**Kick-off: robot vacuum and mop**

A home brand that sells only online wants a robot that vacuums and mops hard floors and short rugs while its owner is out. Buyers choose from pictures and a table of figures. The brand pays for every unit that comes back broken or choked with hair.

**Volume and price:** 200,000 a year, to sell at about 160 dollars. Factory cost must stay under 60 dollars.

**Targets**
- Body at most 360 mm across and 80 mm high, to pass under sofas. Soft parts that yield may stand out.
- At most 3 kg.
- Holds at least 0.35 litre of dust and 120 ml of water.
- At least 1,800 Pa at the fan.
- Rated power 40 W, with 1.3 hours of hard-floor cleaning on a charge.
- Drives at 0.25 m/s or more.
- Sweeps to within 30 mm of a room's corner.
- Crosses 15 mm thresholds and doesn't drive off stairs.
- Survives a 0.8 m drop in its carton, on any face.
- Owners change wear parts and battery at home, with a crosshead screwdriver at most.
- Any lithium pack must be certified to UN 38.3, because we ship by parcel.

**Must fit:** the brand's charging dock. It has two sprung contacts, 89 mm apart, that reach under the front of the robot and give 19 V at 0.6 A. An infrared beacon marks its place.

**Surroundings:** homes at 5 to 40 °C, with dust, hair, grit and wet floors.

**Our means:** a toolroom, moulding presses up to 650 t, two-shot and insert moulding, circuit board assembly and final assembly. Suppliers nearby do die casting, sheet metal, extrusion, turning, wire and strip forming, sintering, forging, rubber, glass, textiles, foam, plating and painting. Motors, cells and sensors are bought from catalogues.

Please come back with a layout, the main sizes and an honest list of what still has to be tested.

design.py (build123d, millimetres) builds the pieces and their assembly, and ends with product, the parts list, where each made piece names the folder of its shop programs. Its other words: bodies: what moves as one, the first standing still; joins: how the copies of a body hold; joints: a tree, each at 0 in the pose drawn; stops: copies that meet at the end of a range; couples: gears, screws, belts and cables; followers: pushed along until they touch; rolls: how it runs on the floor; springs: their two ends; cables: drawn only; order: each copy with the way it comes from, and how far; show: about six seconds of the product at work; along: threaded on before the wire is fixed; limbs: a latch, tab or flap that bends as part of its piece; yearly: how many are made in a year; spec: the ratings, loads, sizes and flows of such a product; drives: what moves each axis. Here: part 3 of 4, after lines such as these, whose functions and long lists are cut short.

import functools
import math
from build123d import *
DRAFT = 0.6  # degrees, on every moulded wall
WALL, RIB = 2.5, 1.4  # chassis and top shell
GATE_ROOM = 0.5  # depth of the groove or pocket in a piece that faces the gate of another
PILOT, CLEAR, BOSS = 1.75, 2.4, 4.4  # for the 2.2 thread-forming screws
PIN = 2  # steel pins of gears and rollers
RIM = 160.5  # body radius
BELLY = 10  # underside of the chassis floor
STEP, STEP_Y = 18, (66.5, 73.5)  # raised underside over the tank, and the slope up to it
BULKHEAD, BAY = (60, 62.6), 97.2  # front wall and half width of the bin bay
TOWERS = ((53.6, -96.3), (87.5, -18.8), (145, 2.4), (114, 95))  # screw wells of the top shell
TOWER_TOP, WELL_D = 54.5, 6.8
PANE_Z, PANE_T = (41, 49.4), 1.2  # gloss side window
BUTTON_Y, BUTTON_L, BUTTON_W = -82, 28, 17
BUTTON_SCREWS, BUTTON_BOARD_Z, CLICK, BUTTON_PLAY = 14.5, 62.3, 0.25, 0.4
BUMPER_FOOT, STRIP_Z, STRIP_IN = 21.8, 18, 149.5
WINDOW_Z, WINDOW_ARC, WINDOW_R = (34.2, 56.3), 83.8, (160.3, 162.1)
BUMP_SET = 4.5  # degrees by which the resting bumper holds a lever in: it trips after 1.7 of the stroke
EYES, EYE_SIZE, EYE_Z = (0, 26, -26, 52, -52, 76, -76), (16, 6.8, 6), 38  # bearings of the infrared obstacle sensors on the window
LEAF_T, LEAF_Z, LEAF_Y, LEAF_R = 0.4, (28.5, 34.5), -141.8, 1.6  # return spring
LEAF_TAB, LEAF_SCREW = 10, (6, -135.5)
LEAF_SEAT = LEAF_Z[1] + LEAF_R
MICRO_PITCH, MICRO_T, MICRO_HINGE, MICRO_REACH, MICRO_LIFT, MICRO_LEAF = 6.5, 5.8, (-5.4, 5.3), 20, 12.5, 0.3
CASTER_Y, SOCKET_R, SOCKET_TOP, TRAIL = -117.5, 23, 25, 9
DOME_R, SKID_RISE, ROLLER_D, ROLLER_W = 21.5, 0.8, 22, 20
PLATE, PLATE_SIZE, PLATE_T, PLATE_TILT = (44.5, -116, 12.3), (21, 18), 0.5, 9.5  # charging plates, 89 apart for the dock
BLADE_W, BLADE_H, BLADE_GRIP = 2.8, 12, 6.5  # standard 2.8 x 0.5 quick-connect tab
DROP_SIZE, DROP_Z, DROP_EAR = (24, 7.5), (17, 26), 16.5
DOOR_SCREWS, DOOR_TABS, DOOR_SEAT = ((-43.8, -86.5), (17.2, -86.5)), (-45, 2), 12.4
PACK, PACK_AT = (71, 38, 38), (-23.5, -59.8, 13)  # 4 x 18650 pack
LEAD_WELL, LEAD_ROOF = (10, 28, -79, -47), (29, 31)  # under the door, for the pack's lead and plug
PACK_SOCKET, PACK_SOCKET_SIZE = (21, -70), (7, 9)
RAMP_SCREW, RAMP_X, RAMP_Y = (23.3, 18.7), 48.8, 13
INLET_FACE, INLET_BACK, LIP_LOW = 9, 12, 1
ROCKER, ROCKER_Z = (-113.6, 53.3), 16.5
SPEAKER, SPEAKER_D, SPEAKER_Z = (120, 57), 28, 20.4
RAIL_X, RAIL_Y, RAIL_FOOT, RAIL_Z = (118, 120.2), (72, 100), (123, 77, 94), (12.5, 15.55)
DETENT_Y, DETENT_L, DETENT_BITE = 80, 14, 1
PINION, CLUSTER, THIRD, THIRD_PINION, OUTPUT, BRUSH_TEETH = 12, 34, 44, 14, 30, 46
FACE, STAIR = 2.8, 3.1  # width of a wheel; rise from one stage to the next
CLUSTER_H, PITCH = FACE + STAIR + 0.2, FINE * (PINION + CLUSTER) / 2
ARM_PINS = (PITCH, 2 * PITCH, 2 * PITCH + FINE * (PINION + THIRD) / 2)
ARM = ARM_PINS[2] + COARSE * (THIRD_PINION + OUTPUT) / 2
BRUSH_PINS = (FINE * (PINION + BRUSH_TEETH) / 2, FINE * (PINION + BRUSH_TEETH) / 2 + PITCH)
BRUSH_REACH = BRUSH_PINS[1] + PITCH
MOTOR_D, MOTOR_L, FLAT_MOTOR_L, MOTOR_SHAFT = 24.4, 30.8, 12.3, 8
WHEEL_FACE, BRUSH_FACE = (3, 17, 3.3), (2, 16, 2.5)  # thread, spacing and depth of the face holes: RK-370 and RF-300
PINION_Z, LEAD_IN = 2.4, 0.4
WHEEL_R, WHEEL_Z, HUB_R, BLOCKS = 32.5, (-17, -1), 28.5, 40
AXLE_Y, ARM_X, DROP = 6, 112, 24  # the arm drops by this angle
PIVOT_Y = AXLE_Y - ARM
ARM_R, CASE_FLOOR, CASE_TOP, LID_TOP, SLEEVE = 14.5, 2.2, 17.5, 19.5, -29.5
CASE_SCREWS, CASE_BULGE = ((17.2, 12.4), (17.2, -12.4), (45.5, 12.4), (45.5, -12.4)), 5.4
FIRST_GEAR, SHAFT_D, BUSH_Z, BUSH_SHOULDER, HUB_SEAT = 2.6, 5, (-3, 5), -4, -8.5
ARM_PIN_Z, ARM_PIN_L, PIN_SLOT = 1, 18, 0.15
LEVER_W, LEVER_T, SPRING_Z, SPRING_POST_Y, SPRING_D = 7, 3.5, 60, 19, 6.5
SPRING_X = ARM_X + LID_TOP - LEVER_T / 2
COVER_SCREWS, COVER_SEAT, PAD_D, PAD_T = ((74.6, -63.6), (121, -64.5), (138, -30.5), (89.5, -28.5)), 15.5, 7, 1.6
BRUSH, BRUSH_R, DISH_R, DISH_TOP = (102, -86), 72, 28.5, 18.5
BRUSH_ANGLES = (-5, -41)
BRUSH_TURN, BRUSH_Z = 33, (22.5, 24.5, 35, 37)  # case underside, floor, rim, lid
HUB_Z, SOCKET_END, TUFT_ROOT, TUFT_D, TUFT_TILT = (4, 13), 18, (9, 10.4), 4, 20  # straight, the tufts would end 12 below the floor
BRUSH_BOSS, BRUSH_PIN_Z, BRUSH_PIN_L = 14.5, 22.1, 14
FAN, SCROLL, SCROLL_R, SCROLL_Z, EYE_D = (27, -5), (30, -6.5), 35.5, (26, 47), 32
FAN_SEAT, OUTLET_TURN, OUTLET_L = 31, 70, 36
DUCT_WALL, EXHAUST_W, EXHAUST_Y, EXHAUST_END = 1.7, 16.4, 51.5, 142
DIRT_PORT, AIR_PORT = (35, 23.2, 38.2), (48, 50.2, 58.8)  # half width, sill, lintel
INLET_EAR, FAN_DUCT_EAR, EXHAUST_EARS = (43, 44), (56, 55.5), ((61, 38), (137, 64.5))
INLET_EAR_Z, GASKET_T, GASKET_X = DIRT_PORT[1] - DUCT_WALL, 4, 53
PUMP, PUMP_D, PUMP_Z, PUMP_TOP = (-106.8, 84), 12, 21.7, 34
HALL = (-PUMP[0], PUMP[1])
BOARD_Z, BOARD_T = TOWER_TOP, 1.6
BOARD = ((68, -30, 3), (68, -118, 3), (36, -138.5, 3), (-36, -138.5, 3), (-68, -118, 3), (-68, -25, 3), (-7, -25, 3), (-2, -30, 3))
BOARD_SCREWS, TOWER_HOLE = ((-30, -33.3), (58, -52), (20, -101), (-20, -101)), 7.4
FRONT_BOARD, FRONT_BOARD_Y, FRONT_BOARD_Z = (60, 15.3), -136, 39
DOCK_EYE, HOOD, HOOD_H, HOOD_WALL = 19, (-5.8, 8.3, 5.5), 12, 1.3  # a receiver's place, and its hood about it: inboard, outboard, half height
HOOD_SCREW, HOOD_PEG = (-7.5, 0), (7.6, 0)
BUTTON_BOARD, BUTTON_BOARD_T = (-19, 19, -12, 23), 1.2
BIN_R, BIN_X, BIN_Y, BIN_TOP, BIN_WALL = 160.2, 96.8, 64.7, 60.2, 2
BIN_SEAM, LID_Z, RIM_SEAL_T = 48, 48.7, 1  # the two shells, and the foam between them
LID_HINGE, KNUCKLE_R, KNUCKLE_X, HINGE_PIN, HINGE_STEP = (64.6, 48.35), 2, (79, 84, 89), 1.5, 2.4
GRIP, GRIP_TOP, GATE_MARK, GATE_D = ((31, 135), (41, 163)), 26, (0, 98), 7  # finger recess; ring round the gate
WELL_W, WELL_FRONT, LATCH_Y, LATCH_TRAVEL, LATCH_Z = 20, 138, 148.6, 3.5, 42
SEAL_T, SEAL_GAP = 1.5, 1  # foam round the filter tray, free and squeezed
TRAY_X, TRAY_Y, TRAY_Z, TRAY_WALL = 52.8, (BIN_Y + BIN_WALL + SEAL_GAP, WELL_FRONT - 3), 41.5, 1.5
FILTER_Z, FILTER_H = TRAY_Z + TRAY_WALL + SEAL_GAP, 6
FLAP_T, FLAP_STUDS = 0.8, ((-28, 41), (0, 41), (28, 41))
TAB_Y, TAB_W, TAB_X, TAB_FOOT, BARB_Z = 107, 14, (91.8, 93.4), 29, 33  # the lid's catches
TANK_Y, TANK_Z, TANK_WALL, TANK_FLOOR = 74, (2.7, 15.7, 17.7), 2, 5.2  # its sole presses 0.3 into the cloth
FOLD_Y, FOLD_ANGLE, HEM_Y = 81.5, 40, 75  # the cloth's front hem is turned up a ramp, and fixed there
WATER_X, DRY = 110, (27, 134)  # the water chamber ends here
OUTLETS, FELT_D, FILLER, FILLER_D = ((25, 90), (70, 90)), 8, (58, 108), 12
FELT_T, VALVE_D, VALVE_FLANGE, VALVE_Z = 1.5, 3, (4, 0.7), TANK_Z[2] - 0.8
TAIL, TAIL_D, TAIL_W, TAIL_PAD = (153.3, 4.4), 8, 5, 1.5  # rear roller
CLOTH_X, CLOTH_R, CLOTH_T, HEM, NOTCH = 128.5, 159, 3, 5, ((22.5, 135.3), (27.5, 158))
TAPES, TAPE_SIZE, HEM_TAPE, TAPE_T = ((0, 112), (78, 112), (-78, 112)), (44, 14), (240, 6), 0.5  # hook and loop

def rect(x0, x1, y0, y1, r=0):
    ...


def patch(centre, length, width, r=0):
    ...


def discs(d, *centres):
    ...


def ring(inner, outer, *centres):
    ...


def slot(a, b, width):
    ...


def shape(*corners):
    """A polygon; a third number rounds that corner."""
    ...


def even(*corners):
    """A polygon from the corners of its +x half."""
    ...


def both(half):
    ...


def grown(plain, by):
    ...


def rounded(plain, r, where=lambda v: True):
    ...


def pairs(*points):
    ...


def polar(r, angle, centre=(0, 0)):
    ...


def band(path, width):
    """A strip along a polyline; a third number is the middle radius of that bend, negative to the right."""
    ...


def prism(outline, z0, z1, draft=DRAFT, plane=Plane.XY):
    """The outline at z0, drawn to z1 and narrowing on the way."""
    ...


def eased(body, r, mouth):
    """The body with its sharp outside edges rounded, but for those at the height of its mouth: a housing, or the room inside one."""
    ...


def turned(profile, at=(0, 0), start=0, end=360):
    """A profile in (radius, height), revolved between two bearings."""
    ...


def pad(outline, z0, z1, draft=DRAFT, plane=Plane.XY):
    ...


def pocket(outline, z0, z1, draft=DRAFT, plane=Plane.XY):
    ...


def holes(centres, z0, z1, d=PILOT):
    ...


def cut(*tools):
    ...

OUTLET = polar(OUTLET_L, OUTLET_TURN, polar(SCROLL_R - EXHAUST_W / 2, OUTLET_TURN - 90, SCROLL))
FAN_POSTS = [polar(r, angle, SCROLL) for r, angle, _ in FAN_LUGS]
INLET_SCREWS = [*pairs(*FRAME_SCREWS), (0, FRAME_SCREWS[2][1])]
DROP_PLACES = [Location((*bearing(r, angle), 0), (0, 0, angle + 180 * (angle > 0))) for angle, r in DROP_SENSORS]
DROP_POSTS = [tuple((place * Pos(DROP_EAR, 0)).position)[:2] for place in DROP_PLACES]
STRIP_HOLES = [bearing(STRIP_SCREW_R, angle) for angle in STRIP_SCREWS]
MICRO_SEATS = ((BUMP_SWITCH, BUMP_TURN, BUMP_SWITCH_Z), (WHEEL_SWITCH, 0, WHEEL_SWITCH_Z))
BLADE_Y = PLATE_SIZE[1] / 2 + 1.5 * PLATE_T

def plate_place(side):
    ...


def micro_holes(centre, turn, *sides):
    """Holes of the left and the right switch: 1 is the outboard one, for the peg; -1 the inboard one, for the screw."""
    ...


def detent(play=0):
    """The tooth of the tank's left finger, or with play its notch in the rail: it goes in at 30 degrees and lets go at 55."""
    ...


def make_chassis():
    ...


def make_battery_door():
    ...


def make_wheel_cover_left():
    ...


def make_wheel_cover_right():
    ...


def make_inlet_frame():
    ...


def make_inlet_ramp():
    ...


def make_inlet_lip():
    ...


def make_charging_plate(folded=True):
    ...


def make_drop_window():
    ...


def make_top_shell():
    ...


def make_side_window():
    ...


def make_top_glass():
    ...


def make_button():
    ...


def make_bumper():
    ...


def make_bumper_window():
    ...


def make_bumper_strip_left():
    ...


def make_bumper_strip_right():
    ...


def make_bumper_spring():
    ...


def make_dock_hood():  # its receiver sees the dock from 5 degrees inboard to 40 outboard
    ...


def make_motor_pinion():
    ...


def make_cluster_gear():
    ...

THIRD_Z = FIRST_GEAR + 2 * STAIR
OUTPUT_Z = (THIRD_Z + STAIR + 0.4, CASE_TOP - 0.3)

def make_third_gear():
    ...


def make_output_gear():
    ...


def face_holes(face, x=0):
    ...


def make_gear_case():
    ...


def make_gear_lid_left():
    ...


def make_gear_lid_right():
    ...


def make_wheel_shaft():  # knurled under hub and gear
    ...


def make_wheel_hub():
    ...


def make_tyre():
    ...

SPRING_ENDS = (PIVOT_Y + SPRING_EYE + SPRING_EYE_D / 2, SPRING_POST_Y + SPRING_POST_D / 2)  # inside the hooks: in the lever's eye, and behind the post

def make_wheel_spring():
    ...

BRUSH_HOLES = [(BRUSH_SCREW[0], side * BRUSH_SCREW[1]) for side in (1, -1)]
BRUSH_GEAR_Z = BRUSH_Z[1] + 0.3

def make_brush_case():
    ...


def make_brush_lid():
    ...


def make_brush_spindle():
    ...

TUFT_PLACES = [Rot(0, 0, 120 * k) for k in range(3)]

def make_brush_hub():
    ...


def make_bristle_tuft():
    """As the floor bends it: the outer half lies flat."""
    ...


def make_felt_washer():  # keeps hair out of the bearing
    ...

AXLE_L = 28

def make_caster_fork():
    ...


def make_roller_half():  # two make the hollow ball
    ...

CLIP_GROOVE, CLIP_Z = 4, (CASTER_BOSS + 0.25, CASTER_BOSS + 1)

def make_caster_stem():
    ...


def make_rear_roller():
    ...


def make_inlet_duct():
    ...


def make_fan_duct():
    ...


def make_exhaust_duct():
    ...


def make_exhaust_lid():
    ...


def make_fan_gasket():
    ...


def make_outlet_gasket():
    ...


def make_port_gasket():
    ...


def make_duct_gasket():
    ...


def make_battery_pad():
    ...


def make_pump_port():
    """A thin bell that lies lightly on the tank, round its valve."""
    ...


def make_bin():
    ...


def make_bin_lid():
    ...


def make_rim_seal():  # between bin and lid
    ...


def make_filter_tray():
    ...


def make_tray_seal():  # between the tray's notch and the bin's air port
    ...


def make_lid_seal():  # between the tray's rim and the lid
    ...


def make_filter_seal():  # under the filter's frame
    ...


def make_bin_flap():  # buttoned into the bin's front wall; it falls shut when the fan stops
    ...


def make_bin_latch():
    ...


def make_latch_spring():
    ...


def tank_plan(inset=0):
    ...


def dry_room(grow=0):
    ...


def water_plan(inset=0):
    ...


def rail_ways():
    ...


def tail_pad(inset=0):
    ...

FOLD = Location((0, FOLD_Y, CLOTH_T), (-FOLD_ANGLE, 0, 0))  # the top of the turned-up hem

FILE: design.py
def tank_ramp(lift=0):
    """The air under the ramp at the tank's front."""
    return FOLD * prism(rect(-200, 200, -20, 10), -10, 2 * TAPE_T + lift, 0)


def make_tank_base():
    (z0, z1, _), w, (y, axle) = TANK_Z, TANK_WALL, TAIL
    with BuildPart() as base:
        pad(tank_plan(), z1, z0)
        pad(tail_pad(), z0, TAIL_PAD, 0)
        # water chamber, dry ends for the rails, dry room for the roller
        rooms = water_plan() + (tank_plan(w) & both(rect(WATER_X + 1.8, 200, 0, 200))) + (tank_plan(w) & dry_room(-1.8))
        cut(eased(prism(rooms, z1, TANK_FLOOR) - tank_ramp(w), w / 2, z1))
        cut(prism(tail_pad(w), axle - PIN / 2, TANK_FLOOR + w, 0), rail_ways())
        pad(both(rect(42, 43.4, 86, 132) + rect(92, 93.4, 86, 112)) + rect(-0.7, 0.7, 86, 124), TANK_FLOOR, z1)  # baffles
        add([prism(ring(2.4, 4.4, HALL), TANK_FLOOR, z1), prism(both(rect(TAIL_W / 2 + 0.5, 7.8, y - 2.6, y + 2.6)), axle - 1.5, axle + 2)])
        cut(holes(pairs(*OUTLETS), z0, z0 + FELT_T, FELT_D + 0.2), holes(pairs(*OUTLETS), z0, z1, 1.5), holes([HALL], z1 - 3, z1, 6.1))
        cut(tank_ramp(), *[prism(grown(patch(at, *TAPE_SIZE, 2), 0.3), z0, CLOTH_T + 2 * TAPE_T, 0) for at in TAPES])  # the tapes lie sunk
        pocket(discs(6, (0, y - 9.5)), TAIL_PAD, TAIL_PAD + 0.4, 45)
        cut(prism(patch((0, y), TAIL_W + 1, TAIL_D + 1), TAIL_PAD, axle, 0), prism(patch((0, y), 12.3, PIN + 0.06), axle - PIN / 2, axle + 2, 0))
    return base.part


def make_tank_lid():
    (_, z0, z1), (x0, x1) = TANK_Z, RAIL_X
    with BuildPart() as lid:
        pad(tank_plan(), z0, z1, 0)
        pad(water_plan(0.15) - water_plan(1.25) - discs(10, HALL), z0, z0 - 1.2, 0)  # locates the weld
        # a slot for each rail, flared at its mouth and close only beside the finger that clicks into the rail's notch
        pad(both(rect(x0 - 2.4, x0 - 0.2, TANK_Y, DETENT_Y + DETENT_L + 4)), z0, z0 - 1.2, 0)
        way = shape((x0 - 2.2, TANK_Y - 1), (x1 + 3, TANK_Y - 1), (x1 + 0.2, DETENT_Y - 1), (x1 + 0.2, DETENT_Y + 2), (x1 + 1, DETENT_Y + 10), (x1 + 1, RAIL_Y[1]),
                    (x0 - 0.2, RAIL_Y[1]), *detent()[:3])
        pocket(both(way + slot((x0 - 3.2, TANK_Y - 2), (x0 - 3.2, DETENT_Y + DETENT_L), 1.6)), z0 - 1.2, z1, 0)
        pocket(shape((TANK_Y - 1, z1 - 0.9), (TANK_Y + 2, z1), (TANK_Y - 1, z1)), -x0 + 4, x0 - 4, 0, Plane.YZ)  # leads under the pump's port
        pocket(rect(-GATE_D / 2, GATE_D / 2, TANK_Y - 1, RIM + 1), z1, z1 - GATE_ROOM, 45)  # clears the gate of the bin
        seat = discs(FILLER_D + 6, FILLER) + slot(FILLER, polar(9, 90, FILLER), 9)  # of the plug's head, with room for a fingernail
        add([prism(grown(seat, 1.5), z0, z0 - 1.2, 0), holes([FILLER], z0, z0 - 2.5, FILLER_D + 4), holes([PUMP], z0, z0 - 1.2, VALVE_D + 2.8),
             prism(both(patch((4.6, TAIL[0]), 2.6, 1.9)), TAIL[1] + PIN / 2, z0, -DRAFT) - prism(patch((0, TAIL[0]), TAIL_W + 1.4, 4), 0, 1, 0)])
        cut(prism(seat, z1 - 1.6, z1, 0), holes([FILLER], 0, z1, FILLER_D))
        cut(holes([PUMP], 0, z1, VALVE_D - 0.15), holes([PUMP], VALVE_Z, z1, VALVE_FLANGE[0] + 0.1))  # for the air valve
    return lid.part


def make_fill_plug():
    top, r = TANK_Z[2] - 0.2, FILLER_D / 2
    with BuildPart() as plug:
        add(turned(shape((0, top), (r + 2.7, top), (r + 2.7, top - 1.4), (r + 0.25, top - 1.4), (r + 0.25, top - 4.3), (r + 0.5, top - 4.7),
                         (r - 0.3, top - 5.8), (r - 1.6, top - 5.8), (r - 1.8, top - 1.4), (0, top - 1.4))))
    return plug.part


def make_felt_outlet():
    with BuildPart() as felt:
        extrude(discs(FELT_D), FELT_T)
    return felt.part


def cloth_plan(inset=0):
    (x0, y0), (x1, y1) = NOTCH
    plan = (discs(2 * CLOTH_R) & rect(-CLOTH_X, CLOTH_X, TANK_Y - 0.7, 200)) - even((x0, y0, 5), (x1 + 1, y1 + 4))
    corner = lambda v: v.Y < 100 or v.Y > y0 + 10
    return grown(rounded(plan, HEM + 1, corner), -inset)


def make_cloth():
    with BuildPart() as cloth:
        extrude(cloth_plan(HEM) & rect(-200, 200, FOLD_Y, 200), CLOTH_T)
    return cloth.part


def make_cloth_binding():
    middle, turn = CLOTH_T / 2, math.radians(FOLD_ANGLE)
    knee = FOLD_Y - middle * math.tan(turn / 2)
    nose = (HEM_Y, middle + (knee - HEM_Y) * math.tan(turn))
    with BuildPart() as binding:
        pad(band([nose, (knee, middle), (RIM, middle)], CLOTH_T) + discs(CLOTH_T, nose), -RIM, RIM, 0, Plane.YZ)
        add(prism(cloth_plan(), -1, STEP, 0), mode=Mode.INTERSECT)
        cut(make_cloth())
    return binding.part


# ---- circuit boards ----

def make_main_board():
    with BuildPart() as board:
        extrude(shape(*BOARD) - discs(CLEAR, *BOARD_SCREWS) - discs(TOWER_HOLE, *pairs(TOWERS[0])), BOARD_T)
    return board.part


def make_sensor_board():
    with BuildPart() as board:
        extrude(patch((0, 0), *FRONT_BOARD) - discs(CLEAR, *pairs((DOCK_EYE + HOOD_SCREW[0], 0))) - discs(1.4, *pairs((DOCK_EYE + HOOD_PEG[0], 0))), BOARD_T)
    return board.part


def make_button_board():
    with BuildPart() as board:
        extrude(rect(*BUTTON_BOARD, 2) - discs(CLEAR, *pairs((BUTTON_SCREWS, 0))), BUTTON_BOARD_T)
    return board.part


# ---- bought parts ----

def screw(d, length, profile):
    """A screw with a cross recess; profile: its head from the shank's root to the top."""
    top = profile[-1][1]
    with BuildPart() as part:
        with BuildSketch(Plane.XZ):
            Polygon((0, -length), (0.2 * d, -length), (d / 2, 0.5 * d - length), *profile, (0, top), align=None)
        revolve(axis=Axis.Z)
        pocket(patch((0, 0), d, 0.24 * d) + patch((0, 0), 0.24 * d, d), top, top - 0.4 * d, 0)
    return part.part


@functools.cache
def pan_screw(d, length, head, height):
    return screw(d, length, [(d / 2, 0), (head / 2, 0), (head / 2, 0.58 * height), (head / 3, height)])


def make_tapping_screw(length, d=2.2):
    return pan_screw(d, length, round(1.9 * d, 1), 0.83 * d)


def make_motor_screw(d):
    return pan_screw(*{2: (2, 4, 4, 1.6), 3: (3, 5, 5.6, 2.4)}[d])


def make_countersunk_screw():
    return screw(2.2, 8, [(1.1, -1.1), (2.15, -0.05), (2.15, 0)])


def sleeve(bore, outer, length, edge=0):
    with BuildPart() as part:
        extrude(ring(bore / 2, outer / 2) if bore else discs(outer), length)
        if edge:
            chamfer(part.edges().filter_by(GeomType.CIRCLE), edge)
    return part.part


def make_pin(length, d=PIN):
    return sleeve(0, d, length, 0.1 * d)


def make_hinge_pin():
    """Three ridges on its outer half bite into the bin's knuckle."""
    length = KNUCKLE_X[2] - KNUCKLE_X[0]
    with BuildPart() as pin:
        add(make_pin(length, HINGE_PIN))
        add(holes([polar(HINGE_PIN / 2 - 0.06, 120 * k) for k in range(3)], length / 2 + 0.5, length - 0.2, 0.2))
    return pin.part


def make_clip():
    with BuildPart() as clip:
        extrude(ring(CLIP_GROOVE / 2, 4.5) - shape((0, -1.67), (5, -2.4), (5, 2.4), (0, 1.67)), 0.7)
    return clip.part


def motor_can(length, face):
    with BuildPart() as can:
        pad(discs(MOTOR_D), 0, 2.5 - length, 0)
        fillet(can.edges().group_by(Axis.Z)[-1], 0.9)
        pad(discs(MOTOR_D - 1), 2.5 - length, -length, 0)
        pad(discs(6), 0, 1.2, 0)
        pad(both(patch((8, 0), 0.4, 2.4)), -length, -length - 2.5, 0)  # terminals
        cut(holes(face_holes(face), -face[2], 0, face[0]), holes([(0, 0)], -length, 2, PIN + 0.04))
    return can.part


ENCODER_Z, ENCODER_PLUG = -MOTOR_L - 3.6, 17


def make_wheel_motor():
    with BuildPart() as motor:
        add(motor_can(MOTOR_L, WHEEL_FACE))
        pad(ring(2, 11) + rect(-7.5, 7.5, 5, ENCODER_PLUG - 1), ENCODER_Z + 1.2, ENCODER_Z, 0)  # Hall board
        pad(rect(-7, 7, 10, ENCODER_PLUG) + both(patch((3, 7.8), 3, 1.5)), ENCODER_Z, ENCODER_Z - 4, 0)  # six-way socket and two sensors
    return motor.part


def make_wheel_rotor():
    with BuildPart() as rotor:
        pad(discs(PIN), MOTOR_SHAFT, ENCODER_Z - 1, 0)
        pad(discs(12), ENCODER_Z - 1, ENCODER_Z - 4, 0)  # magnet disc
    return rotor.part


def make_brush_motor():
    return motor_can(FLAT_MOTOR_L, BRUSH_FACE)


def make_brush_rotor():
    with BuildPart() as rotor:
        pad(discs(PIN), MOTOR_SHAFT, 1 - FLAT_MOTOR_L, 0)
    return rotor.part


LUG_Z, FAN_MOTOR_Z = (FAN_SEAT + 2, FAN_SEAT + 4.5), INLET_BACK + WALL + 2  # the motor hangs 2 clear of the floor


def make_blower():
    z0, z1 = SCROLL_Z
    throat = lambda width, past: band([polar(-OUTLET_L, OUTLET_TURN, OUTLET), polar(past, OUTLET_TURN, OUTLET)], width)
    with BuildPart() as blower:
        pad(discs(2 * SCROLL_R, SCROLL) + throat(EXHAUST_W - 0.2, 0), z0, z1, 0)
        for post in FAN_POSTS:
            pad(slot(SCROLL, post, 11), *LUG_Z, 0)
        pocket(discs(2 * SCROLL_R - 3.2, SCROLL) + throat(EXHAUST_W - 3.4, 1), z0 + 1.5, z1 - 1.5, 0)
        pad(discs(34, FAN), FAN_MOTOR_Z, z0, 0)  # brushless motor with its driver and ball bearings
        cut(holes([FAN], z1 - 2, z1, EYE_D), holes([FAN], FAN_MOTOR_Z + 2, z0 + 2, 3.06), holes(FAN_POSTS, *LUG_Z, 7.5))
    return blower.part


def make_impeller():
    z0, z1 = SCROLL_Z[0] + 2.5, SCROLL_Z[1] - 2.5
    with BuildPart() as impeller:
        add(turned(shape((0, FAN_MOTOR_Z + 2.1), (1.5, FAN_MOTOR_Z + 2.1), (1.5, z0), (29.5, z0), (29.5, z0 + 1.2), (10, z0 + 1.2), (4, z1 - 5), (0, z1 - 4))))
        blade = band([(11, 0), (21, 3, 24), (26.5, 12)], 0.9)
        add([prism(Rot(0, 0, -k * 360 / 17) * blade, z0 + 1, z1 - 1, 0) for k in range(17)])
        pad(ring(EYE_D / 2 + 1, 29.5), z1 - 1, z1, 0)
    return impeller.part


GROMMET_H = 6


def make_fan_mount():
    with BuildPart() as mount:
        add(turned(shape((2.5, 0), (5.25, 0), (5.25, 2), (3.75, 2), (3.75, 4.5), (5, 4.5), (5, GROMMET_H), (2.5, GROMMET_H))))
    return mount.part


def make_fan_sleeve():  # the screw clamps this, and not the rubber
    with BuildPart() as spacer:
        pad(ring(1.55, 2.5), 0, GROMMET_H + 0.2, 0)
        pad(ring(1.55, 4.5), GROMMET_H - 0.3, GROMMET_H + 0.2, 0)
    return spacer.part


def make_battery():
    with BuildPart() as pack:
        pad(rect(-PACK[1] / 2, PACK[1] / 2, 0, PACK[2], 9.3), -PACK[0] / 2, PACK[0] / 2, 0, Plane.YZ)
    return pack.part


PACK_PLUG_Z = (LEAD_ROOF[0] - 7, LEAD_ROOF[0] - 2, LEAD_ROOF[0] + 4)  # the plug's foot, the socket's mouth, the plug's tip
PACK_SOCKET_TOP = LEAD_ROOF[1] + 7


def plug_section(play=0):
    x, y = 2.3 + play, 3.3 + play
    return shape((-x, -y), (x, -y), (x, y - 1), (x - 1, y), (-x, y))  # keyed by its corner


def make_pack_socket():
    (width, length), (under, over) = PACK_SOCKET_SIZE, LEAD_ROOF
    with BuildPart() as housing:
        pad(patch((0, 0), width + 2, length + 2, 0.5), PACK_PLUG_Z[1], under, 0)
        pad(patch((0, 0), width, length), under, PACK_SOCKET_TOP, 0)
        pad(both(shape((length / 2 - 0.1, over + 0.1), (length / 2 + 0.7, over + 0.1), (length / 2 - 0.1, over + 4))), -2, 2, 0, Plane.YZ)  # snap wedges
        cut(prism(plug_section(0.05), *PACK_PLUG_Z[1:], 0), prism(rect(0, width, -1.2, 1.2), under + 0.6, over + 1, 0))
    return housing.part


def make_pack_plug():
    with BuildPart() as housing:
        pad(patch((0, 0), 6, 8, 0.5), *PACK_PLUG_Z[:2], 0)
        pad(plug_section(), *PACK_PLUG_Z[1:], 0)
        pad(shape((2.3, LEAD_ROOF[0] + 0.6), (2.75, LEAD_ROOF[0] + 0.9), (2.75, LEAD_ROOF[0] + 1.3), (2.3, LEAD_ROOF[1] + 0.6)), -1, 1, 0, Plane.XZ)  # friction lock
    return housing.part


def make_switch_case():
    with BuildPart() as case:
        pad(rect(-6.4, 6.4, -1.5, 5, 0.4), 0, MICRO_T, 0)
        add([prism(patch((x, -3.25), 0.5, 3.5), 2.3, 3.5, 0) for x in (-5.08, 0, 5.08)])
        cut(holes(pairs((MICRO_PITCH / 2, 0)), 0, MICRO_T, 2), holes([MICRO_HINGE], 1.2, 4.6, 1.3))
    return case.part


def make_switch_lever():
    with BuildPart() as lever:
        pad(discs(1.2, MICRO_HINGE) + band([MICRO_HINGE, polar(MICRO_REACH, MICRO_LIFT, MICRO_HINGE)], MICRO_LEAF), 1.3, 4.5, 0)
    return lever.part


def make_rocker_housing():
    with BuildPart() as housing:
        pad(patch((0, 0), 21, 15, 1), 0, 2, 0)
        pad(patch((0, 0), 18.9, 12.7), 0, -12.5, 0)
        pad(both(shape((9.4, -1.9), (10.15, -2.1), (10.15, -2.9), (9.4, -8))), -2.8, 2.8, 0, Plane.XZ)  # snap wedges
        pad(patch((0, 0), 0.8, 4.8) + patch((7, 0), 0.8, 4.8), -12.5, -20, 0)
        cut(prism(patch((0, 0), 16.9, 11.3), -4.6, 2, 0), prism(discs(1.3, (0, 1)), -6.1, 6.1, 0, Plane.XZ))
    return housing.part


def make_rocker():
    with BuildPart() as rocker:
        pad(Location((0, 1), 10) * (discs(16.4) & even((0, 1.3), (8.3, 2.8), (8.3, -2))), -5.5, 5.5, 0, Plane.XZ)
        pad(discs(1.2, (0, 1)), -6.05, 6.05, 0, Plane.XZ)
    return rocker.part


def make_rocker_boot():
    with BuildPart() as boot:
        pad(patch((0, 0), 23, 17, 2), 0, 6.2, 3)
        cut(prism(patch((0, 0), 21, 15, 1), 0, 2, 0), prism(patch((0, 0), 20, 14, 1), 2, 5.6, 0))
    return boot.part


def make_speaker():
    r = SPEAKER_D / 2
    with BuildPart() as speaker:
        add(turned(shape((0, 1.2), (5, 1.8), (r - 2, 0.6), (r - 2, 0), (r, 0), (r, 1.1), (r - 2.3, 1.1), (11, 3.1), (6.7, 3.1), (6.7, 5), (0, 5))))
        pad(patch((0, 9), 5, 3), 3.1, 3.9, 0)  # solder pads
    return speaker.part


def make_tact_switch():
    with BuildPart() as body:
        pad(patch((0, 0), 6, 6), 0, 3.5, 0)
        pad(both(patch((3.7, 2.25), 1.6, 0.7) + patch((3.7, -2.25), 1.6, 0.7)), 0, 0.3, 0)
        cut(holes([(0, 0)], 1.5 - CLICK, 3.5, 3.6))
    return body.part


def make_tact_plunger():
    with BuildPart() as plunger:
        pad(discs(3.5), 1.5, 4.3, 0)
    return plunger.part


def make_drop_sensor():
    foot = DROP_Z[0] + 1.4
    with BuildPart() as sensor:
        pad(patch((0, 0), 20, 4.6), foot + 2.5, DROP_Z[1], 0)
        add(holes(pairs((6, 0)), foot, foot + 2.5, 3))  # emitter and receiver
    return sensor.part


def make_obstacle_sensor():
    """Lamp and receiver lie in two wells of a black case, whose face is sealed on the window."""
    (width, depth, height), r = EYE_SIZE, WINDOW_R[0]
    with BuildPart() as sensor:
        pad(rect(-width / 2, width / 2, -r - 1, depth - r) & discs(2 * r), EYE_Z, EYE_Z + height, 0)
        pocket(discs(3.6, *pairs((4.5, EYE_Z + height / 2))), r - 4, r + 1, 0, Plane.XZ)
    return sensor.part


def make_receptacle():
    with BuildPart() as terminal:
        pad(patch((0, BLADE_Y), 4.6, 2.4, 0.5), BLADE_H - BLADE_GRIP, BLADE_H + 6, 0)
        pocket(patch((0, BLADE_Y), BLADE_W, PLATE_T - 0.04), BLADE_H - BLADE_GRIP, BLADE_H, 0)
    return terminal.part


def make_tank_valve():
    (flange, t), r = VALVE_FLANGE, VALVE_D / 2
    with BuildPart() as valve:
        add(turned(shape((0.9, t), (flange / 2, t), (flange / 2, 0), (r, 0), (r, -5), (0, -5), (0, -4), (0.9, -2.5))))
        pocket(both(shape((0.4, -5), (r + 0.1, -5), (r + 0.1, -3))), -r, r, 0, Plane.XZ)  # the bill, shut
    return valve.part


PUMP_L = 32


def make_pump():
    with BuildPart() as pump:
        add(turned(shape((0.7, 0), (0.7, -3), (1.5, -3), (1.5, 0), (PUMP_D / 2, 0), (PUMP_D / 2, 13), (5, 13), (5, PUMP_L), (0, PUMP_L), (0, 0))))
        pad(both(patch((3, 0), 0.4, 1.6)), PUMP_L, PUMP_L + 2, 0)
    return pump.part


def make_hall_switch():
    with BuildPart() as switch:
        pad(patch((0, 0), 7, 9, 0.5), 0, 3, 0)
    return switch.part


def make_filter():
    x, (y0, y1) = TRAY_X - TRAY_WALL - 0.3, (TRAY_Y[0] + TRAY_WALL + 0.3, TRAY_Y[1] - TRAY_WALL - 0.3)
    pleats = [(-x + 2 + k * (2 * x - 4) / 32, 0.4 + (FILTER_H - 1.6) * (k % 2)) for k in range(33)]
    with BuildPart() as cartridge:
        pad(rect(-x, x, y0, y1, 0.5) - rect(-x + 2, x - 2, y0 + 2, y1 - 2), 0, FILTER_H, 0)
        pad(shape(*pleats, *[(u, v + 0.8) for u, v in reversed(pleats)]), -y0 - 1, -y1 + 1, 0, Plane.XZ)
        pad(rect(-7, 7, y1 - 1.6, y1 - 0.8), FILTER_H, FILTER_H + 7, 0)  # pull tab
    return cartridge.part


def make_tape(size):
    with BuildPart() as tape:
        extrude(patch((0, 0), *size, 2), TAPE_T)
    return tape.part


# ---- places ----

SIDES = {"left": 1, "right": -1}
FLIP = Rot(180, 0, 0)
ARMS = [Plane((s * ARM_X, PIVOT_Y, WHEEL_R), (0, 1, 0), (s, 0, 0)).location for s in SIDES.values()]
DRIVE_TURNS = (180 + BRUSH_TURN, -BRUSH_TURN)
DRIVES = [Location((*at, 0), (0, 0, turn)) for at, turn in zip(pairs(BRUSH), DRIVE_TURNS)]
SPINDLES = [drive * Rot(0, 0, round((angle - turn) * BRUSH_TEETH / 360) * 360 / BRUSH_TEETH) for drive, turn, angle in zip(DRIVES, DRIVE_TURNS, BRUSH_ANGLES)]
BRUSH_MOTORS = [drive * Pos(BRUSH_REACH, 0, BRUSH_Z[3]) * FLIP for drive in DRIVES]
WHEEL_MOTORS = [arm * Rot(0, 0, turn) for arm, turn in zip(ARMS, (0, 180))]
CASTER = Pos(0, CASTER_Y, 0)
ACROSS = Rot(0, 90, 0)
ROCKER_PLACE = Pos(*ROCKER, ROCKER_Z) * FLIP
TACT = Pos(0, BUTTON_Y, BUTTON_BOARD_Z)


def micro_places(centre, turn, z, lever):
    """Left and right switch, their levers toward the nose and outboard (1) or inboard (-1)."""
    return [Location((s * centre[0], centre[1], z), (0, 0, s * turn)) * (Pos(0, 0, MICRO_T) * FLIP if s == lever else Rot(0, 0, 180)) for s in SIDES.values()]


def on_wall(y, z, lean):
    """Stands a sheet against a drafted wall that passes through y at height z; the sheet's own y is height, and it is thick toward the nose."""
    return Pos(0, y, z) * Rot(90 - lean, 0, 0) * Pos(0, -z)


BUMP_PLACES, WHEEL_SWITCH_PLACES = micro_places(*MICRO_SEATS[0], -1), micro_places(*MICRO_SEATS[1], 1)
HELD_IN = Location(MICRO_HINGE, -BUMP_SET) * Location(MICRO_HINGE).inverse()
FRONT_PLACE = Pos(0, FRONT_BOARD_Y, FRONT_BOARD_Z + FRONT_BOARD[1] / 2) * Rot(90, 0, 0)
HOODS = [FRONT_PLACE * Rot(0, 0, turn) * Pos(DOCK_EYE, 0, BOARD_T) for turn in (0, 180)]


def down(centres, z):
    return [Pos(*c[:2], z) for c in centres]


def up(centres, z):
    return [Pos(*c[:2], z) * FLIP for c in centres]


def copies(piece, places):
    return [place * piece for place in places]


if __name__ == "__main__":
    lever, switch_case, tape, pinion, cluster = make_switch_lever(), make_switch_case(), make_tape(TAPE_SIZE), make_motor_pinion(), make_cluster_gear()
    assembly = Compound(children=[
        Pos() * make_chassis(),  # Chassis-1
        Pos() * make_top_shell(),  # Top shell-1
        Pos() * make_top_glass(),  # Top glass-1
        *copies(make_side_window(), [Pos(), Pos(0, 0, sum(PANE_Z)) * Rot(0, 180, 0)]),  # Side window
        *copies(make_tapping_screw(13, 2.9), up(pairs(*TOWERS), TOWER_TOP - 2)),  # Shell screw
        Pos() * make_button(),  # Button-1
        Pos(0, BUTTON_Y, BUTTON_BOARD_Z - BUTTON_BOARD_T) * make_button_board(),  # Button board-1
        TACT * make_tact_switch(),  # Tact switch-1
        TACT * make_tact_plunger(),  # Tact plunger-1
        *copies(make_tapping_screw(6.5), up(pairs((BUTTON_SCREWS, BUTTON_Y)), BUTTON_BOARD_Z - BUTTON_BOARD_T)),  # Button screw
        Pos() * make_bumper(),  # Bumper-1
        Pos() * make_bumper_window(),  # Bumper window-1
        *copies(make_obstacle_sensor(), [Rot(0, 0, angle) for angle in EYES]),  # Obstacle sensor
        Pos() * make_bumper_strip_left(),  # Left bumper strip-1
        Pos() * make_bumper_strip_right(),  # Right bumper strip-1
        *copies(make_tapping_screw(6.5), up(pairs(*STRIP_HOLES), STRIP_Z + 1.9)),  # Strip screw
        Pos() * make_bumper_spring(),  # Bumper spring-1
        *copies(make_tapping_screw(8), down(pairs(LEAF_SCREW), LEAF_SEAT + LEAF_T)),  # Spring screw
        *copies(switch_case, BUMP_PLACES + WHEEL_SWITCH_PLACES),  # Microswitch
        *copies(lever, [place * HELD_IN for place in BUMP_PLACES] + WHEEL_SWITCH_PLACES),  # Switch lever

        *copies(make_tapping_screw(10, 1.8), [place for centre, turn, z in MICRO_SEATS for place in down(micro_holes(centre, turn, -1), z + MICRO_T)]),  # Switch screw
        *copies(make_gear_case(), ARMS),  # Gear case
        ARMS[0] * make_gear_lid_left(),  # Left gear lid-1
        ARMS[1] * make_gear_lid_right(),  # Right gear lid-1
        *copies(make_tapping_screw(9.5), [arm * place for arm in ARMS for place in down(CASE_SCREWS, LID_TOP)]),  # Case screw
        *copies(make_wheel_motor(), WHEEL_MOTORS),  # Wheel motor
        *copies(make_wheel_rotor(), WHEEL_MOTORS),  # Wheel rotor
        *copies(make_brush_motor(), BRUSH_MOTORS),  # Brush motor
        *copies(make_brush_rotor(), BRUSH_MOTORS),  # Brush rotor
        *copies(make_motor_screw(WHEEL_FACE[0]), [arm * place for arm in ARMS for place in down(face_holes(WHEEL_FACE), CASE_FLOOR)]),  # Wheel motor screw
        *copies(make_motor_screw(BRUSH_FACE[0]), [motor * place for motor in BRUSH_MOTORS for place in down(face_holes(BRUSH_FACE), BRUSH_Z[3] - BRUSH_Z[2])]),  # Brush motor screw
        *copies(pinion, [motor * Pos(0, 0, PINION_Z) for motor in ARMS + BRUSH_MOTORS]),  # Motor pinion
        *copies(cluster, [arm * Pos(ARM_PINS[k], 0, FIRST_GEAR + k * STAIR) for arm in ARMS for k in (0, 1)]),  # Cluster gear
        *copies(cluster, [drive * Pos(BRUSH_PINS[k], 0, BRUSH_GEAR_Z + CLUSTER_H + k * STAIR) * FLIP for drive in DRIVES for k in (1, 0)]),  # Cluster gear
        *copies(make_third_gear(), [arm * Pos(ARM_PINS[2], 0, THIRD_Z) for arm in ARMS]),  # Third gear
        *copies(make_output_gear(), [arm * Pos(ARM, 0, OUTPUT_Z[0]) for arm in ARMS]),  # Output gear
        *copies(make_pin(ARM_PIN_L), [arm * Pos(x, 0, ARM_PIN_Z) for arm in ARMS for x in ARM_PINS]),  # Arm pin
        *copies(sleeve(SHAFT_D, 9, 8, 0.3), [arm * Pos(ARM, 0, BUSH_Z[0]) for arm in ARMS]),  # Wheel bush
        *copies(make_wheel_shaft(), [arm * Pos(ARM, 0, 0) for arm in ARMS]),  # Wheel shaft
        *copies(make_wheel_hub(), [arm * Pos(ARM, 0, 0) for arm in ARMS]),  # Wheel hub
        *copies(make_tyre(), [arm * Pos(ARM, 0, 0) for arm in ARMS]),  # Tyre
        *copies(make_wheel_spring(), [Pos(s * SPRING_X, SPRING_ENDS[0], SPRING_Z) * Rot(-90, 0, 0) for s in SIDES.values()]),  # Wheel spring
        Pos() * make_wheel_cover_left(),  # Left wheel cover-1
        Pos() * make_wheel_cover_right(),  # Right wheel cover-1
        *copies(make_tapping_screw(8), up(pairs(*COVER_SCREWS), COVER_SEAT)),  # Cover screw
        *copies(make_brush_case(), DRIVES),  # Brush case
        *copies(make_brush_lid(), DRIVES),  # Brush lid
        *copies(make_pin(BRUSH_PIN_L), [drive * Pos(x, 0, BRUSH_PIN_Z) for drive in DRIVES for x in BRUSH_PINS]),  # Brush pin
        *copies(make_tapping_screw(19), [drive * place for drive in DRIVES for place in down(BRUSH_HOLES, BRUSH_Z[3])]),  # Brush screw
        *copies(make_brush_spindle(), SPINDLES),  # Brush spindle
        *copies(make_felt_washer(), down(pairs(BRUSH), HUB_Z[1])),  # Felt washer
        *copies(make_brush_hub(), SPINDLES),  # Brush hub
        *copies(make_bristle_tuft(), [spindle * place for spindle in SPINDLES for place in TUFT_PLACES]),  # Bristle tuft
        CASTER * make_caster_fork(),  # Caster fork-1
        CASTER * make_caster_stem(),  # Caster stem-1
        CASTER * Pos(0, 0, CLIP_Z[0]) * make_clip(),  # Caster clip-1
        *copies(make_roller_half(), [CASTER * Pos(0, TRAIL, ROLLER_D / 2) * Rot(0, 90 * s, 0) for s in SIDES.values()]),  # Roller half
        CASTER * Pos(-AXLE_L / 2, TRAIL, ROLLER_D / 2) * ACROSS * make_pin(AXLE_L),  # Caster axle-1
        *copies(make_charging_plate(), [plate_place(s) for s in SIDES.values()]),  # Charging plate
        *copies(make_receptacle(), [plate_place(s) for s in SIDES.values()]),  # Receptacle
        *copies(make_drop_window(), DROP_PLACES),  # Drop window
        *copies(make_drop_sensor(), DROP_PLACES),  # Drop sensor
        *copies(make_tapping_screw(8), down(DROP_POSTS, DROP_Z[1] + 1.4)),  # Sensor screw
        Pos(*PACK_AT) * make_battery(),  # Battery-1
        Pos(*PACK_SOCKET, 0) * make_pack_socket(),  # Pack socket-1
        Pos(*PACK_SOCKET, 0) * make_pack_plug(),  # Pack plug-1
        Pos(*PACK_AT[:2], INLET_BACK) * make_battery_pad(),  # Battery pad-1
        Pos() * make_battery_door(),  # Battery door-1
        *copies(make_tapping_screw(8), up(DOOR_SCREWS, DOOR_SEAT)),  # Door screw
        ROCKER_PLACE * make_rocker_housing(),  # Main switch-1
        ROCKER_PLACE * make_rocker(),  # Rocker-1
        ROCKER_PLACE * make_rocker_boot(),  # Switch boot-1
        Pos(*SPEAKER, SPEAKER_Z) * make_speaker(),  # Speaker-1
        Pos() * make_inlet_frame(),  # Inlet frame-1
        Pos() * make_inlet_ramp(),  # Inlet ramp-1
        Pos() * make_inlet_lip(),  # Inlet lip-1
        *copies(make_countersunk_screw(), up(INLET_SCREWS + pairs(RAMP_SCREW), INLET_FACE)),  # Inlet screw
        on_wall(BULKHEAD[0], BELLY, DRAFT) * make_duct_gasket(),  # Duct gasket-1
        Pos() * make_inlet_duct(),  # Inlet duct-1
        Pos() * make_blower(),  # Blower-1
        Pos(*FAN, 0) * make_impeller(),  # Impeller-1
        *copies(make_fan_mount(), down(FAN_POSTS, FAN_SEAT)),  # Fan mount
        *copies(make_fan_sleeve(), down(FAN_POSTS, FAN_SEAT)),  # Fan sleeve
        *copies(make_tapping_screw(13, 2.9), down(FAN_POSTS, FAN_SEAT + GROMMET_H + 0.2)),  # Fan screw
        Pos(*FAN, SCROLL_Z[1]) * make_fan_gasket(),  # Fan gasket-1
        Location((*OUTLET, sum(SCROLL_Z) / 2), (0, 0, OUTLET_TURN + 90)) * Rot(90, 0, 0) * make_outlet_gasket(),  # Outlet gasket-1
        Pos() * make_fan_duct(),  # Fan duct-1
        Pos() * make_exhaust_duct(),  # Exhaust duct-1
        Pos() * make_exhaust_lid(),  # Exhaust lid-1
        *copies(make_tapping_screw(8), down(pairs(INLET_EAR), INLET_EAR_Z + 1.8) + down(EXHAUST_EARS, SCROLL_Z[0] + 1.5) + down(pairs(FAN_DUCT_EAR), AIR_PORT[1])),  # Duct screw
        on_wall(BULKHEAD[1] + GASKET_T, BELLY, -DRAFT) * make_port_gasket(),  # Port gasket-1
        Pos(*PUMP, PUMP_Z) * make_pump(),  # Air pump-1
        Pos(*PUMP, 0) * make_pump_port(),  # Pump port-1
        Pos(*HALL, STEP + WALL) * make_hall_switch(),  # Tank sensor-1
        Pos(0, 0, BOARD_Z) * make_main_board(),  # Main board-1
        *copies(make_tapping_screw(8), down(BOARD_SCREWS, BOARD_Z + BOARD_T)),  # Board screw
        FRONT_PLACE * make_sensor_board(),  # Sensor board-1
        *copies(make_dock_hood(), HOODS),  # Dock hood
        *copies(make_tapping_screw(6.5), [hood * Pos(*HOOD_SCREW, -BOARD_T) * FLIP for hood in HOODS]),  # Hood screw
        Pos() * make_bin(),  # Bin-1
        Pos(0, 0, BIN_SEAM) * make_rim_seal(),  # Rim seal-1
        Pos() * make_bin_lid(),  # Bin lid-1
        *copies(make_hinge_pin(), [Pos(s * KNUCKLE_X[0], *LID_HINGE) * Rot(0, 90 * s, 0) for s in SIDES.values()]),  # Hinge pin
        Pos() * make_filter_tray(),  # Filter tray-1
        on_wall(TRAY_Y[0], BIN_TOP - SEAL_GAP, -DRAFT) * make_tray_seal(),  # Tray seal-1
        Pos(0, 0, BIN_TOP - SEAL_T) * make_lid_seal(),  # Lid seal-1
        Pos(0, 0, TRAY_Z + TRAY_WALL) * make_filter_seal(),  # Filter seal-1
        Pos(0, 0, FILTER_Z) * make_filter(),  # Filter-1
        on_wall(BIN_Y + BIN_WALL + FLAP_T, BIN_SEAM, -DRAFT) * make_bin_flap(),  # Bin flap-1
        Pos() * make_bin_latch(),  # Bin latch-1
        Pos(0, LATCH_Y, GRIP_TOP + BIN_WALL) * make_latch_spring(),  # Latch spring-1
        Pos(0, LATCH_Y, GRIP_TOP - 0.8) * sleeve(3.2, 9, 0.8),  # Latch washer-1
        Pos(0, LATCH_Y, GRIP_TOP - 0.8) * FLIP * make_tapping_screw(9.5, 2.9),  # Latch screw-1
        Pos() * make_tank_base(),  # Tank base-1
        Pos() * make_tank_lid(),  # Tank lid-1
        Pos(*FILLER, 0) * make_fill_plug(),  # Fill plug-1
        Pos(*PUMP, VALVE_Z) * make_tank_valve(),  # Tank valve-1
        *copies(make_felt_outlet(), down(pairs(*OUTLETS), TANK_Z[0])),  # Felt outlet
        Pos(*HALL, TANK_Z[1] - 3) * sleeve(0, 6, 3, 0.15),  # Tank magnet-1
        Pos(0, *TAIL) * ACROSS * make_rear_roller(),  # Rear roller-1
        Pos(-6, *TAIL) * ACROSS * make_pin(12),  # Roller pin-1
        *copies(tape, down(TAPES, CLOTH_T + TAPE_T)),  # Hook tape
        *copies(tape, down(TAPES, CLOTH_T)),  # Loop tape
        FOLD * Pos(0, -1 - HEM_TAPE[1] / 2, TAPE_T) * make_tape(HEM_TAPE),  # Hem hook tape-1
        FOLD * Pos(0, -1 - HEM_TAPE[1] / 2, 0) * make_tape(HEM_TAPE),  # Hem loop tape-1
        Pos() * make_cloth(),  # Cloth-1
        Pos() * make_cloth_binding(),  # Cloth binding-1
    ])


# ---- product ----

def made(folder, material, finish, **more):
    return {"folder": folder, "material": material, "finish": finish, **more}


def bought(name, material, finish, grams, **more):
    return {"bought": name, "material": material, "finish": finish, "grams": grams, **more}


def tapping(length, d=2.2):
    return {"bought": f"TAPPING {d}x{length}", "finish": "blackened steel"}


def each(name, *numbers):
    return [f"{name}-{n}" for n in numbers]


def first(count, name):
    return each(name, *range(1, count + 1))


def face_threads(face):
    d, _, depth = face
    return [{"male": False, "d": d, "pitch": {2: 0.4, 3: 0.5}[d], "from": [*at, 0], "to": [*at, -depth]} for at in face_holes(face)]


def spot(place, *point):
    return [round(v, 3) for v in (place * Pos(*point)).position]


def way(place, *direction):
    return [round(b - a, 3) for a, b in zip(spot(place, 0, 0, 0), spot(place, *direction))]


def put(names, source=None, travel=40, **more):
    step = {"put": [names] if isinstance(names, str) else names, **more}
    return {**step, "from": source, "travel": travel} if source else step


def hinge(name, on, at, axis, **more):
    return {"name": name, "type": "hinge", "on": on, "moves": name, "at": at, "axis": axis, **more}


def span(side, xs, ys, zs):
    """Two corners of a box on the left or the right."""
    return [list(corner) for corner in zip(sorted(side * x for x in xs), ys, zs)]


def slide(name, on, at, axis, travel, start=0, **more):
    return {"name": name, "type": "slide", "on": on, "moves": name, "at": at, "axis": axis, "range": [start, travel], **more}


def mesh(follows, drive, ratio, *between):
    return {"follows": follows, "drive": drive, "ratio": -ratio, "between": list(between)}


X, Y, UP, DOWN = [1, 0, 0], [0, 1, 0], [0, 0, 1], [0, 0, -1]
BLACK, GREY, BLUE, WHITE, GLOSS = "#1b1c1e plastic", "#a9aaa6 plastic", "#23375e plastic", "white plastic", "#0b0b0d plastic"
WHEEL_MOTOR = "brushed DC motor RK-370, 12 V, 6000 rpm, 3 mN m rated, 1.3 A stalled, with knurled shaft and Hall encoder"
BRUSH_MOTOR = "brushed DC motor RF-300, 12 V, 5200 rpm, 1.2 mN m rated, 0.4 A stalled, with knurled shaft, lead and plug"
BLOWER = "brushless blower motor 14.4 V 22 W, 18000 rpm, with scroll and impeller for 2000 Pa, driver, PWM input and speed output"
MICRO = "miniature snap switch 12.8 x 5.8 with 20 mm hinged lever, 1.4 mm overtravel, 3 A, with lead and plug"
ROCKER_SWITCH = "rectangular rocker switch 21 x 15, cut-out 19.2 x 13, 1-pole, 6 A, with sealing boot"
TACT_SWITCH = "tact switch 6 x 6, 4.3 high, SMD, 1.6 N"
TAPE = "hook-and-loop tape 44 x 14, hook side self-adhesive"
LONG_TAPE = "hook-and-loop tape 240 x 6, hook side self-adhesive"

pieces = {
    "Chassis": made("chassis", "ABS", BLACK),
    "Top shell": made("top_shell", "ABS", BLACK),
    "Side window": made("side_window", "PC", GLOSS),
    "Button": made("button", "PC", "#30343c plastic"),
    "Bumper": made("bumper", "PC-ABS", BLACK),
    "Bumper window": made("bumper_window", "PC", GLOSS),
    "Left bumper strip": made("bumper_strip_left", "ABS", BLACK),
    "Right bumper strip": made("bumper_strip_right", "ABS", BLACK),
    "Bumper spring": made("bumper_spring", "stainless spring steel 301", "stainless steel", flexible=True),
    "Gear case": made("gear_case", "PA6-GF30", GLOSS),
    "Left gear lid": made("gear_lid_left", "PA6-GF30", GLOSS),
    "Right gear lid": made("gear_lid_right", "PA6-GF30", GLOSS),
    "Motor pinion": made("motor_pinion", "PA6", "#e3d9b0 plastic"),
    "Cluster gear": made("cluster_gear", "acetal (POM)", WHITE),
    "Third gear": made("third_gear", "PA6", "#e3d9b0 plastic"),
    "Output gear": made("output_gear", "acetal (POM)", WHITE),
    "Wheel shaft": made("wheel_shaft", "cold-heading steel C10C", "nickel"),
    "Wheel hub": made("wheel_hub", "ABS", BLACK),
    "Tyre": made("tyre", "TPU", "#5c5f62 rubber"),
    "Wheel spring": made("wheel_spring", "stainless steel 304", "stainless steel"),
    "Left wheel cover": made("wheel_cover_left", "ABS", BLACK),
    "Right wheel cover": made("wheel_cover_right", "ABS", BLACK),
    "Brush case": made("brush_case", "acetal (POM)", BLACK),
    "Brush lid": made("brush_lid", "acetal (POM)", BLACK),
    "Brush spindle": made("brush_spindle", "PA6", WHITE),
    "Felt washer": made("felt_washer", "felt", "black felt"),
    "Brush hub": made("brush_hub", "TPE", "#2f6fd0 plastic"),
    "Caster fork": made("caster_fork", "acetal (POM)", GLOSS),
    "Caster stem": made("caster_stem", "cold-heading steel C10C", "nickel"),
    "Roller half": made("roller_half", "acetal (POM)", "#2a2b2d plastic"),
    "Charging plate": made("charging_plate", "brass C260", "nickel", set=True),
    "Drop window": made("drop_window", "PC", "#2b2528 plastic"),
    "Battery door": made("battery_door", "ABS", BLACK),
    "Battery pad": made("battery_pad", "foam", "black foam"),
    "Inlet frame": made("inlet_frame", "ABS", BLACK),
    "Inlet ramp": made("inlet_ramp", "ABS", BLACK),
    "Inlet lip": made("inlet_lip", "TPE", "black rubber"),
    "Inlet duct": made("inlet_duct", "ABS", GLOSS),
    "Fan duct": made("fan_duct", "ABS", GREY),
    "Exhaust duct": made("exhaust_duct", "ABS", GREY),
    "Exhaust lid": made("exhaust_lid", "ABS", GREY),
    "Fan gasket": made("fan_gasket", "foam", "black foam"),
    "Port gasket": made("port_gasket", "foam", "black foam"),
    "Duct gasket": made("duct_gasket", "foam", "black foam"),
    "Tray seal": made("tray_seal", "foam", "black foam"),
    "Lid seal": made("lid_seal", "foam", "black foam"),
    "Rim seal": made("rim_seal", "foam", "black foam"),
    "Filter seal": made("filter_seal", "foam", "black foam"),
    "Outlet gasket": made("outlet_gasket", "foam", "black foam"),
    "Dock hood": made("dock_hood", "ABS", BLACK),
    "Pump port": made("pump_port", "silicone", "grey rubber"),
    "Main board": made("main_board", "FR4", "green"),
    "Sensor board": made("sensor_board", "FR4", "green"),
    "Button board": made("button_board", "FR4", "green"),
    "Bin": made("bin", "PC", "#1d2540 plastic"),
    "Bin lid": made("bin_lid", "PC", "#1d2540 plastic"),
    "Filter tray": made("filter_tray", "ABS", BLACK),
    "Bin flap": made("bin_flap", "silicone", "grey rubber"),
    "Bin latch": made("bin_latch", "acetal (POM)", "#2f5f9e plastic"),
    "Latch spring": made("latch_spring", "stainless steel 304", "stainless steel"),
    "Tank base": made("tank_base", "ABS", BLUE),
    "Tank lid": made("tank_lid", "ABS", BLUE),
    "Fill plug": made("fill_plug", "silicone", "black rubber"),
    "Felt outlet": made("felt_outlet", "felt", "white felt"),
    "Rear roller": made("rear_roller", "acetal (POM)", "#8a8f94 plastic"),
    "Cloth": made("cloth", "fabric", "#9c9c98 fabric"),
    "Top glass": bought("toughened glass disc 286 x 3, back-printed, with button slot and adhesive film", "glass", "#121316 paint", 479),
    "Battery": bought("lithium-ion pack 4 x 18650, 14.4 V, 3400 mAh, with protection board and thermistor", "lithium cells", "#2d7fd6 plastic", 200),
    "Wheel motor": bought(WHEEL_MOTOR, "steel", "zinc steel", 56, threads=face_threads(WHEEL_FACE)),
    "Wheel rotor": bought(WHEEL_MOTOR, "steel", "steel", 3),
    "Brush motor": bought(BRUSH_MOTOR, "steel", "zinc steel", 21.6, threads=face_threads(BRUSH_FACE)),
    "Brush rotor": bought(BRUSH_MOTOR, "steel", "steel", 0.5),
    "Blower": bought(BLOWER, "PBT-GF30", "#3a3c40 plastic", 112),
    "Impeller": bought(BLOWER, "PBT-GF30", GREY, 16),
    "Fan mount": bought("silicone damping grommet 10.5 x 6 for a 7.5 mm hole", "silicone", "#3f7fd0 rubber", 0.35),
    "Fan sleeve": bought("flanged spacer sleeve 3.1 x 5 x 6.2 for a damping grommet", "brass C360", "brass", 0.8),
    "Pack socket": bought("keyed 3-pole socket housing 9 x 7 with panel catches, 5 A", "pa66", WHITE, 0.6),
    "Pack plug": bought("keyed 3-pole plug housing 8 x 6, 5 A, crimped to the pack's lead", "pa66", WHITE, 0.4),
    "Air pump": bought("micro diaphragm air pump 12 x 32, 12 V 1 W, with lead and plug", "steel", "zinc steel", 12),
    "Microswitch": bought(MICRO, "pbt", "black plastic", 0.5),
    "Switch lever": bought(MICRO, "stainless steel 301", "stainless steel", 0.1),
    "Main switch": bought(ROCKER_SWITCH, "pa66", "black plastic", 2.8),
    "Rocker": bought(ROCKER_SWITCH, "pa66", "#d0281e plastic", 0.9),
    "Switch boot": bought(ROCKER_SWITCH, "silicone", "clear", 0.7),
    "Tact switch": bought(TACT_SWITCH, "pa6", "black plastic", 0.25),
    "Tact plunger": bought(TACT_SWITCH, "pom", "grey plastic", 0.03),
    "Speaker": bought("mylar voice loudspeaker 28 dia, 8 ohm, 0.5 W, with lead and plug", "zinc steel", "zinc steel", 5.5),
    "Drop sensor": bought("infrared reflex sensor 20 x 4.6, 3.3 V 20 mA", "pbt", "black plastic", 0.9),
    "Obstacle sensor": bought("infrared proximity sensor 16 x 7 x 6, lamp and receiver in separate wells, self-adhesive light seal, 3.3 V 20 mA", "pbt", "black plastic", 0.9),
    "Receptacle": bought("insulated quick-connect receptacle for a 2.8 x 0.5 tab, crimped to its wire", "pa66", WHITE, 0.3),
    "Tank valve": bought("silicone duckbill check valve 3 x 6 with flange, opens at 3 kPa", "silicone", "grey rubber", 0.04),
    "Tank sensor": bought("Hall switch module 9 x 7, 3.3 V 3 mA", "pbt", "black plastic", 0.4),
    "Filter": bought("one-piece washable pleated filter 102 x 64 x 6 in its frame, with pull tab", "PET", "white", 14),
    "Bristle tuft": bought("nylon bristle tuft 4 x 64", "PA6", "#85868a plastic", 0.6, flexible=True),
    "Cloth binding": bought("polyester binding tape 13 wide, folded over the edge", "fabric", "#8f8f89 fabric", 3),
    "Hook tape": bought(TAPE, "fabric", "white fabric", 0.2),
    "Loop tape": bought(TAPE, "fabric", "white fabric", 0.2),
    "Hem hook tape": bought(LONG_TAPE, "fabric", "white fabric", 0.5),
    "Hem loop tape": bought(LONG_TAPE, "fabric", "white fabric", 0.5),
    "Wheel bush": bought("sintered bronze bush 5 x 9 x 8", "sintered bronze SINT-A50, oil-soaked", "bronze, brass-coloured", 2.32),
    "Inlet screw": bought("ISO 7050 countersunk tapping screw ST2.2 x 8", "stainless steel 304", "stainless steel", 0.25,
                          threads=[{"male": True, "d": 2.2, "pitch": -0.8, "from": [0, 0, -1.1], "to": [0, 0, -8]}]),
    "Shell screw": tapping(13, 2.9),
    "Fan screw": tapping(13, 2.9),
    "Latch screw": tapping(9.5, 2.9),
    "Switch screw": tapping(10, 1.8),
    "Brush screw": tapping(19),
    "Case screw": tapping(9.5),
    **{f"{use} screw": tapping(8) for use in ("Cover", "Door", "Duct", "Board", "Sensor", "Spring")},
    **{f"{use} screw": tapping(6.5) for use in ("Strip", "Button", "Hood")},
    "Wheel motor screw": {"bought": "ISO7045 M3x5"},  # set with thread lock
    "Brush motor screw": {"bought": "ISO7045 M2x4"},
    "Hinge pin": bought("ISO 8745 half-length taper-grooved pin 1.5 x 10", "stainless steel 304", "stainless steel", 0.14),
    "Arm pin": {"bought": "ISO2338 2x18"},
    "Brush pin": {"bought": "ISO2338 2x14"},
    "Caster axle": {"bought": "ISO2338 2x28", "finish": "stainless steel"},
    "Roller pin": {"bought": "ISO2338 2x12", "finish": "stainless steel"},
    "Caster clip": {"bought": "DIN6799 4"},
    "Latch washer": bought("large washer ISO 7093 M3, 3.2 x 9 x 0.8", "stainless steel 304", "stainless steel", 0.35),
    "Tank magnet": {"bought": "MAGNET 6x3"},
}

bodies = {
    "chassis": ["Chassis-1"],
    "bumper": ["Bumper-1", "Bumper window-1", "Left bumper strip-1", "Right bumper strip-1", *first(8, "Strip screw"), *first(len(EYES), "Obstacle sensor")],
    "caster": ["Caster fork-1", "Caster stem-1", "Caster clip-1", "Caster axle-1"],
    "caster roller": first(2, "Roller half"),
    "fan": ["Impeller-1"],
    "button": ["Button-1", "Tact plunger-1"],  # the cap only lies on the plunger, and can lift off it
    "main switch": ["Rocker-1"],
    "bin": ["Bin-1", "Rim seal-1", "Bin flap-1", "Latch spring-1", *first(2, "Hinge pin")],
    "bin lid": ["Bin lid-1", "Lid seal-1", "Filter tray-1", "Tray seal-1", "Filter seal-1", "Filter-1"],
    "latch": ["Bin latch-1", "Latch washer-1", "Latch screw-1"],
    "tank": ["Tank base-1", "Tank lid-1", "Fill plug-1", "Tank valve-1", "Tank magnet-1", "Roller pin-1", *first(4, "Felt outlet"),
             *first(3, "Hook tape"), *first(3, "Loop tape"), "Hem hook tape-1", "Hem loop tape-1", "Cloth-1", "Cloth binding-1"],
    "rear roller": ["Rear roller-1"],
}
DETENT_BEND, TAB_BEND = 4.5, 3  # degrees at which they are clear
BIN_OUT, LID_OPEN = 200, 180
limbs = []
for side, s in SIDES.items():
    limbs += [{"name": f"{side} detent", "of": "Tank lid-1", "box": span(s, (RAIL_X[0] - 3.2, RAIL_X[0] + 1.3), (TANK_Y - 1, DETENT_Y + DETENT_L), (TANK_Z[1] - 1.4, STEP)),
               "at": [s * (RAIL_X[0] - 1.3), DETENT_Y + DETENT_L, TANK_Z[1] + 1], "axis": [0, 0, -s], "range": [0, DETENT_BEND]},
              {"name": f"{side} lid tab", "of": "Bin lid-1", "box": span(s, (TAB_X[0] - 0.3, BIN_X), (TAB_Y - TAB_W / 2 - 0.2, TAB_Y + TAB_W / 2 + 0.2), (TAB_FOOT - 1, LID_Z - 0.1)),
               "at": [s * sum(TAB_X) / 2, TAB_Y, LID_Z], "axis": [0, -s, 0], "range": [0, TAB_BEND]}]
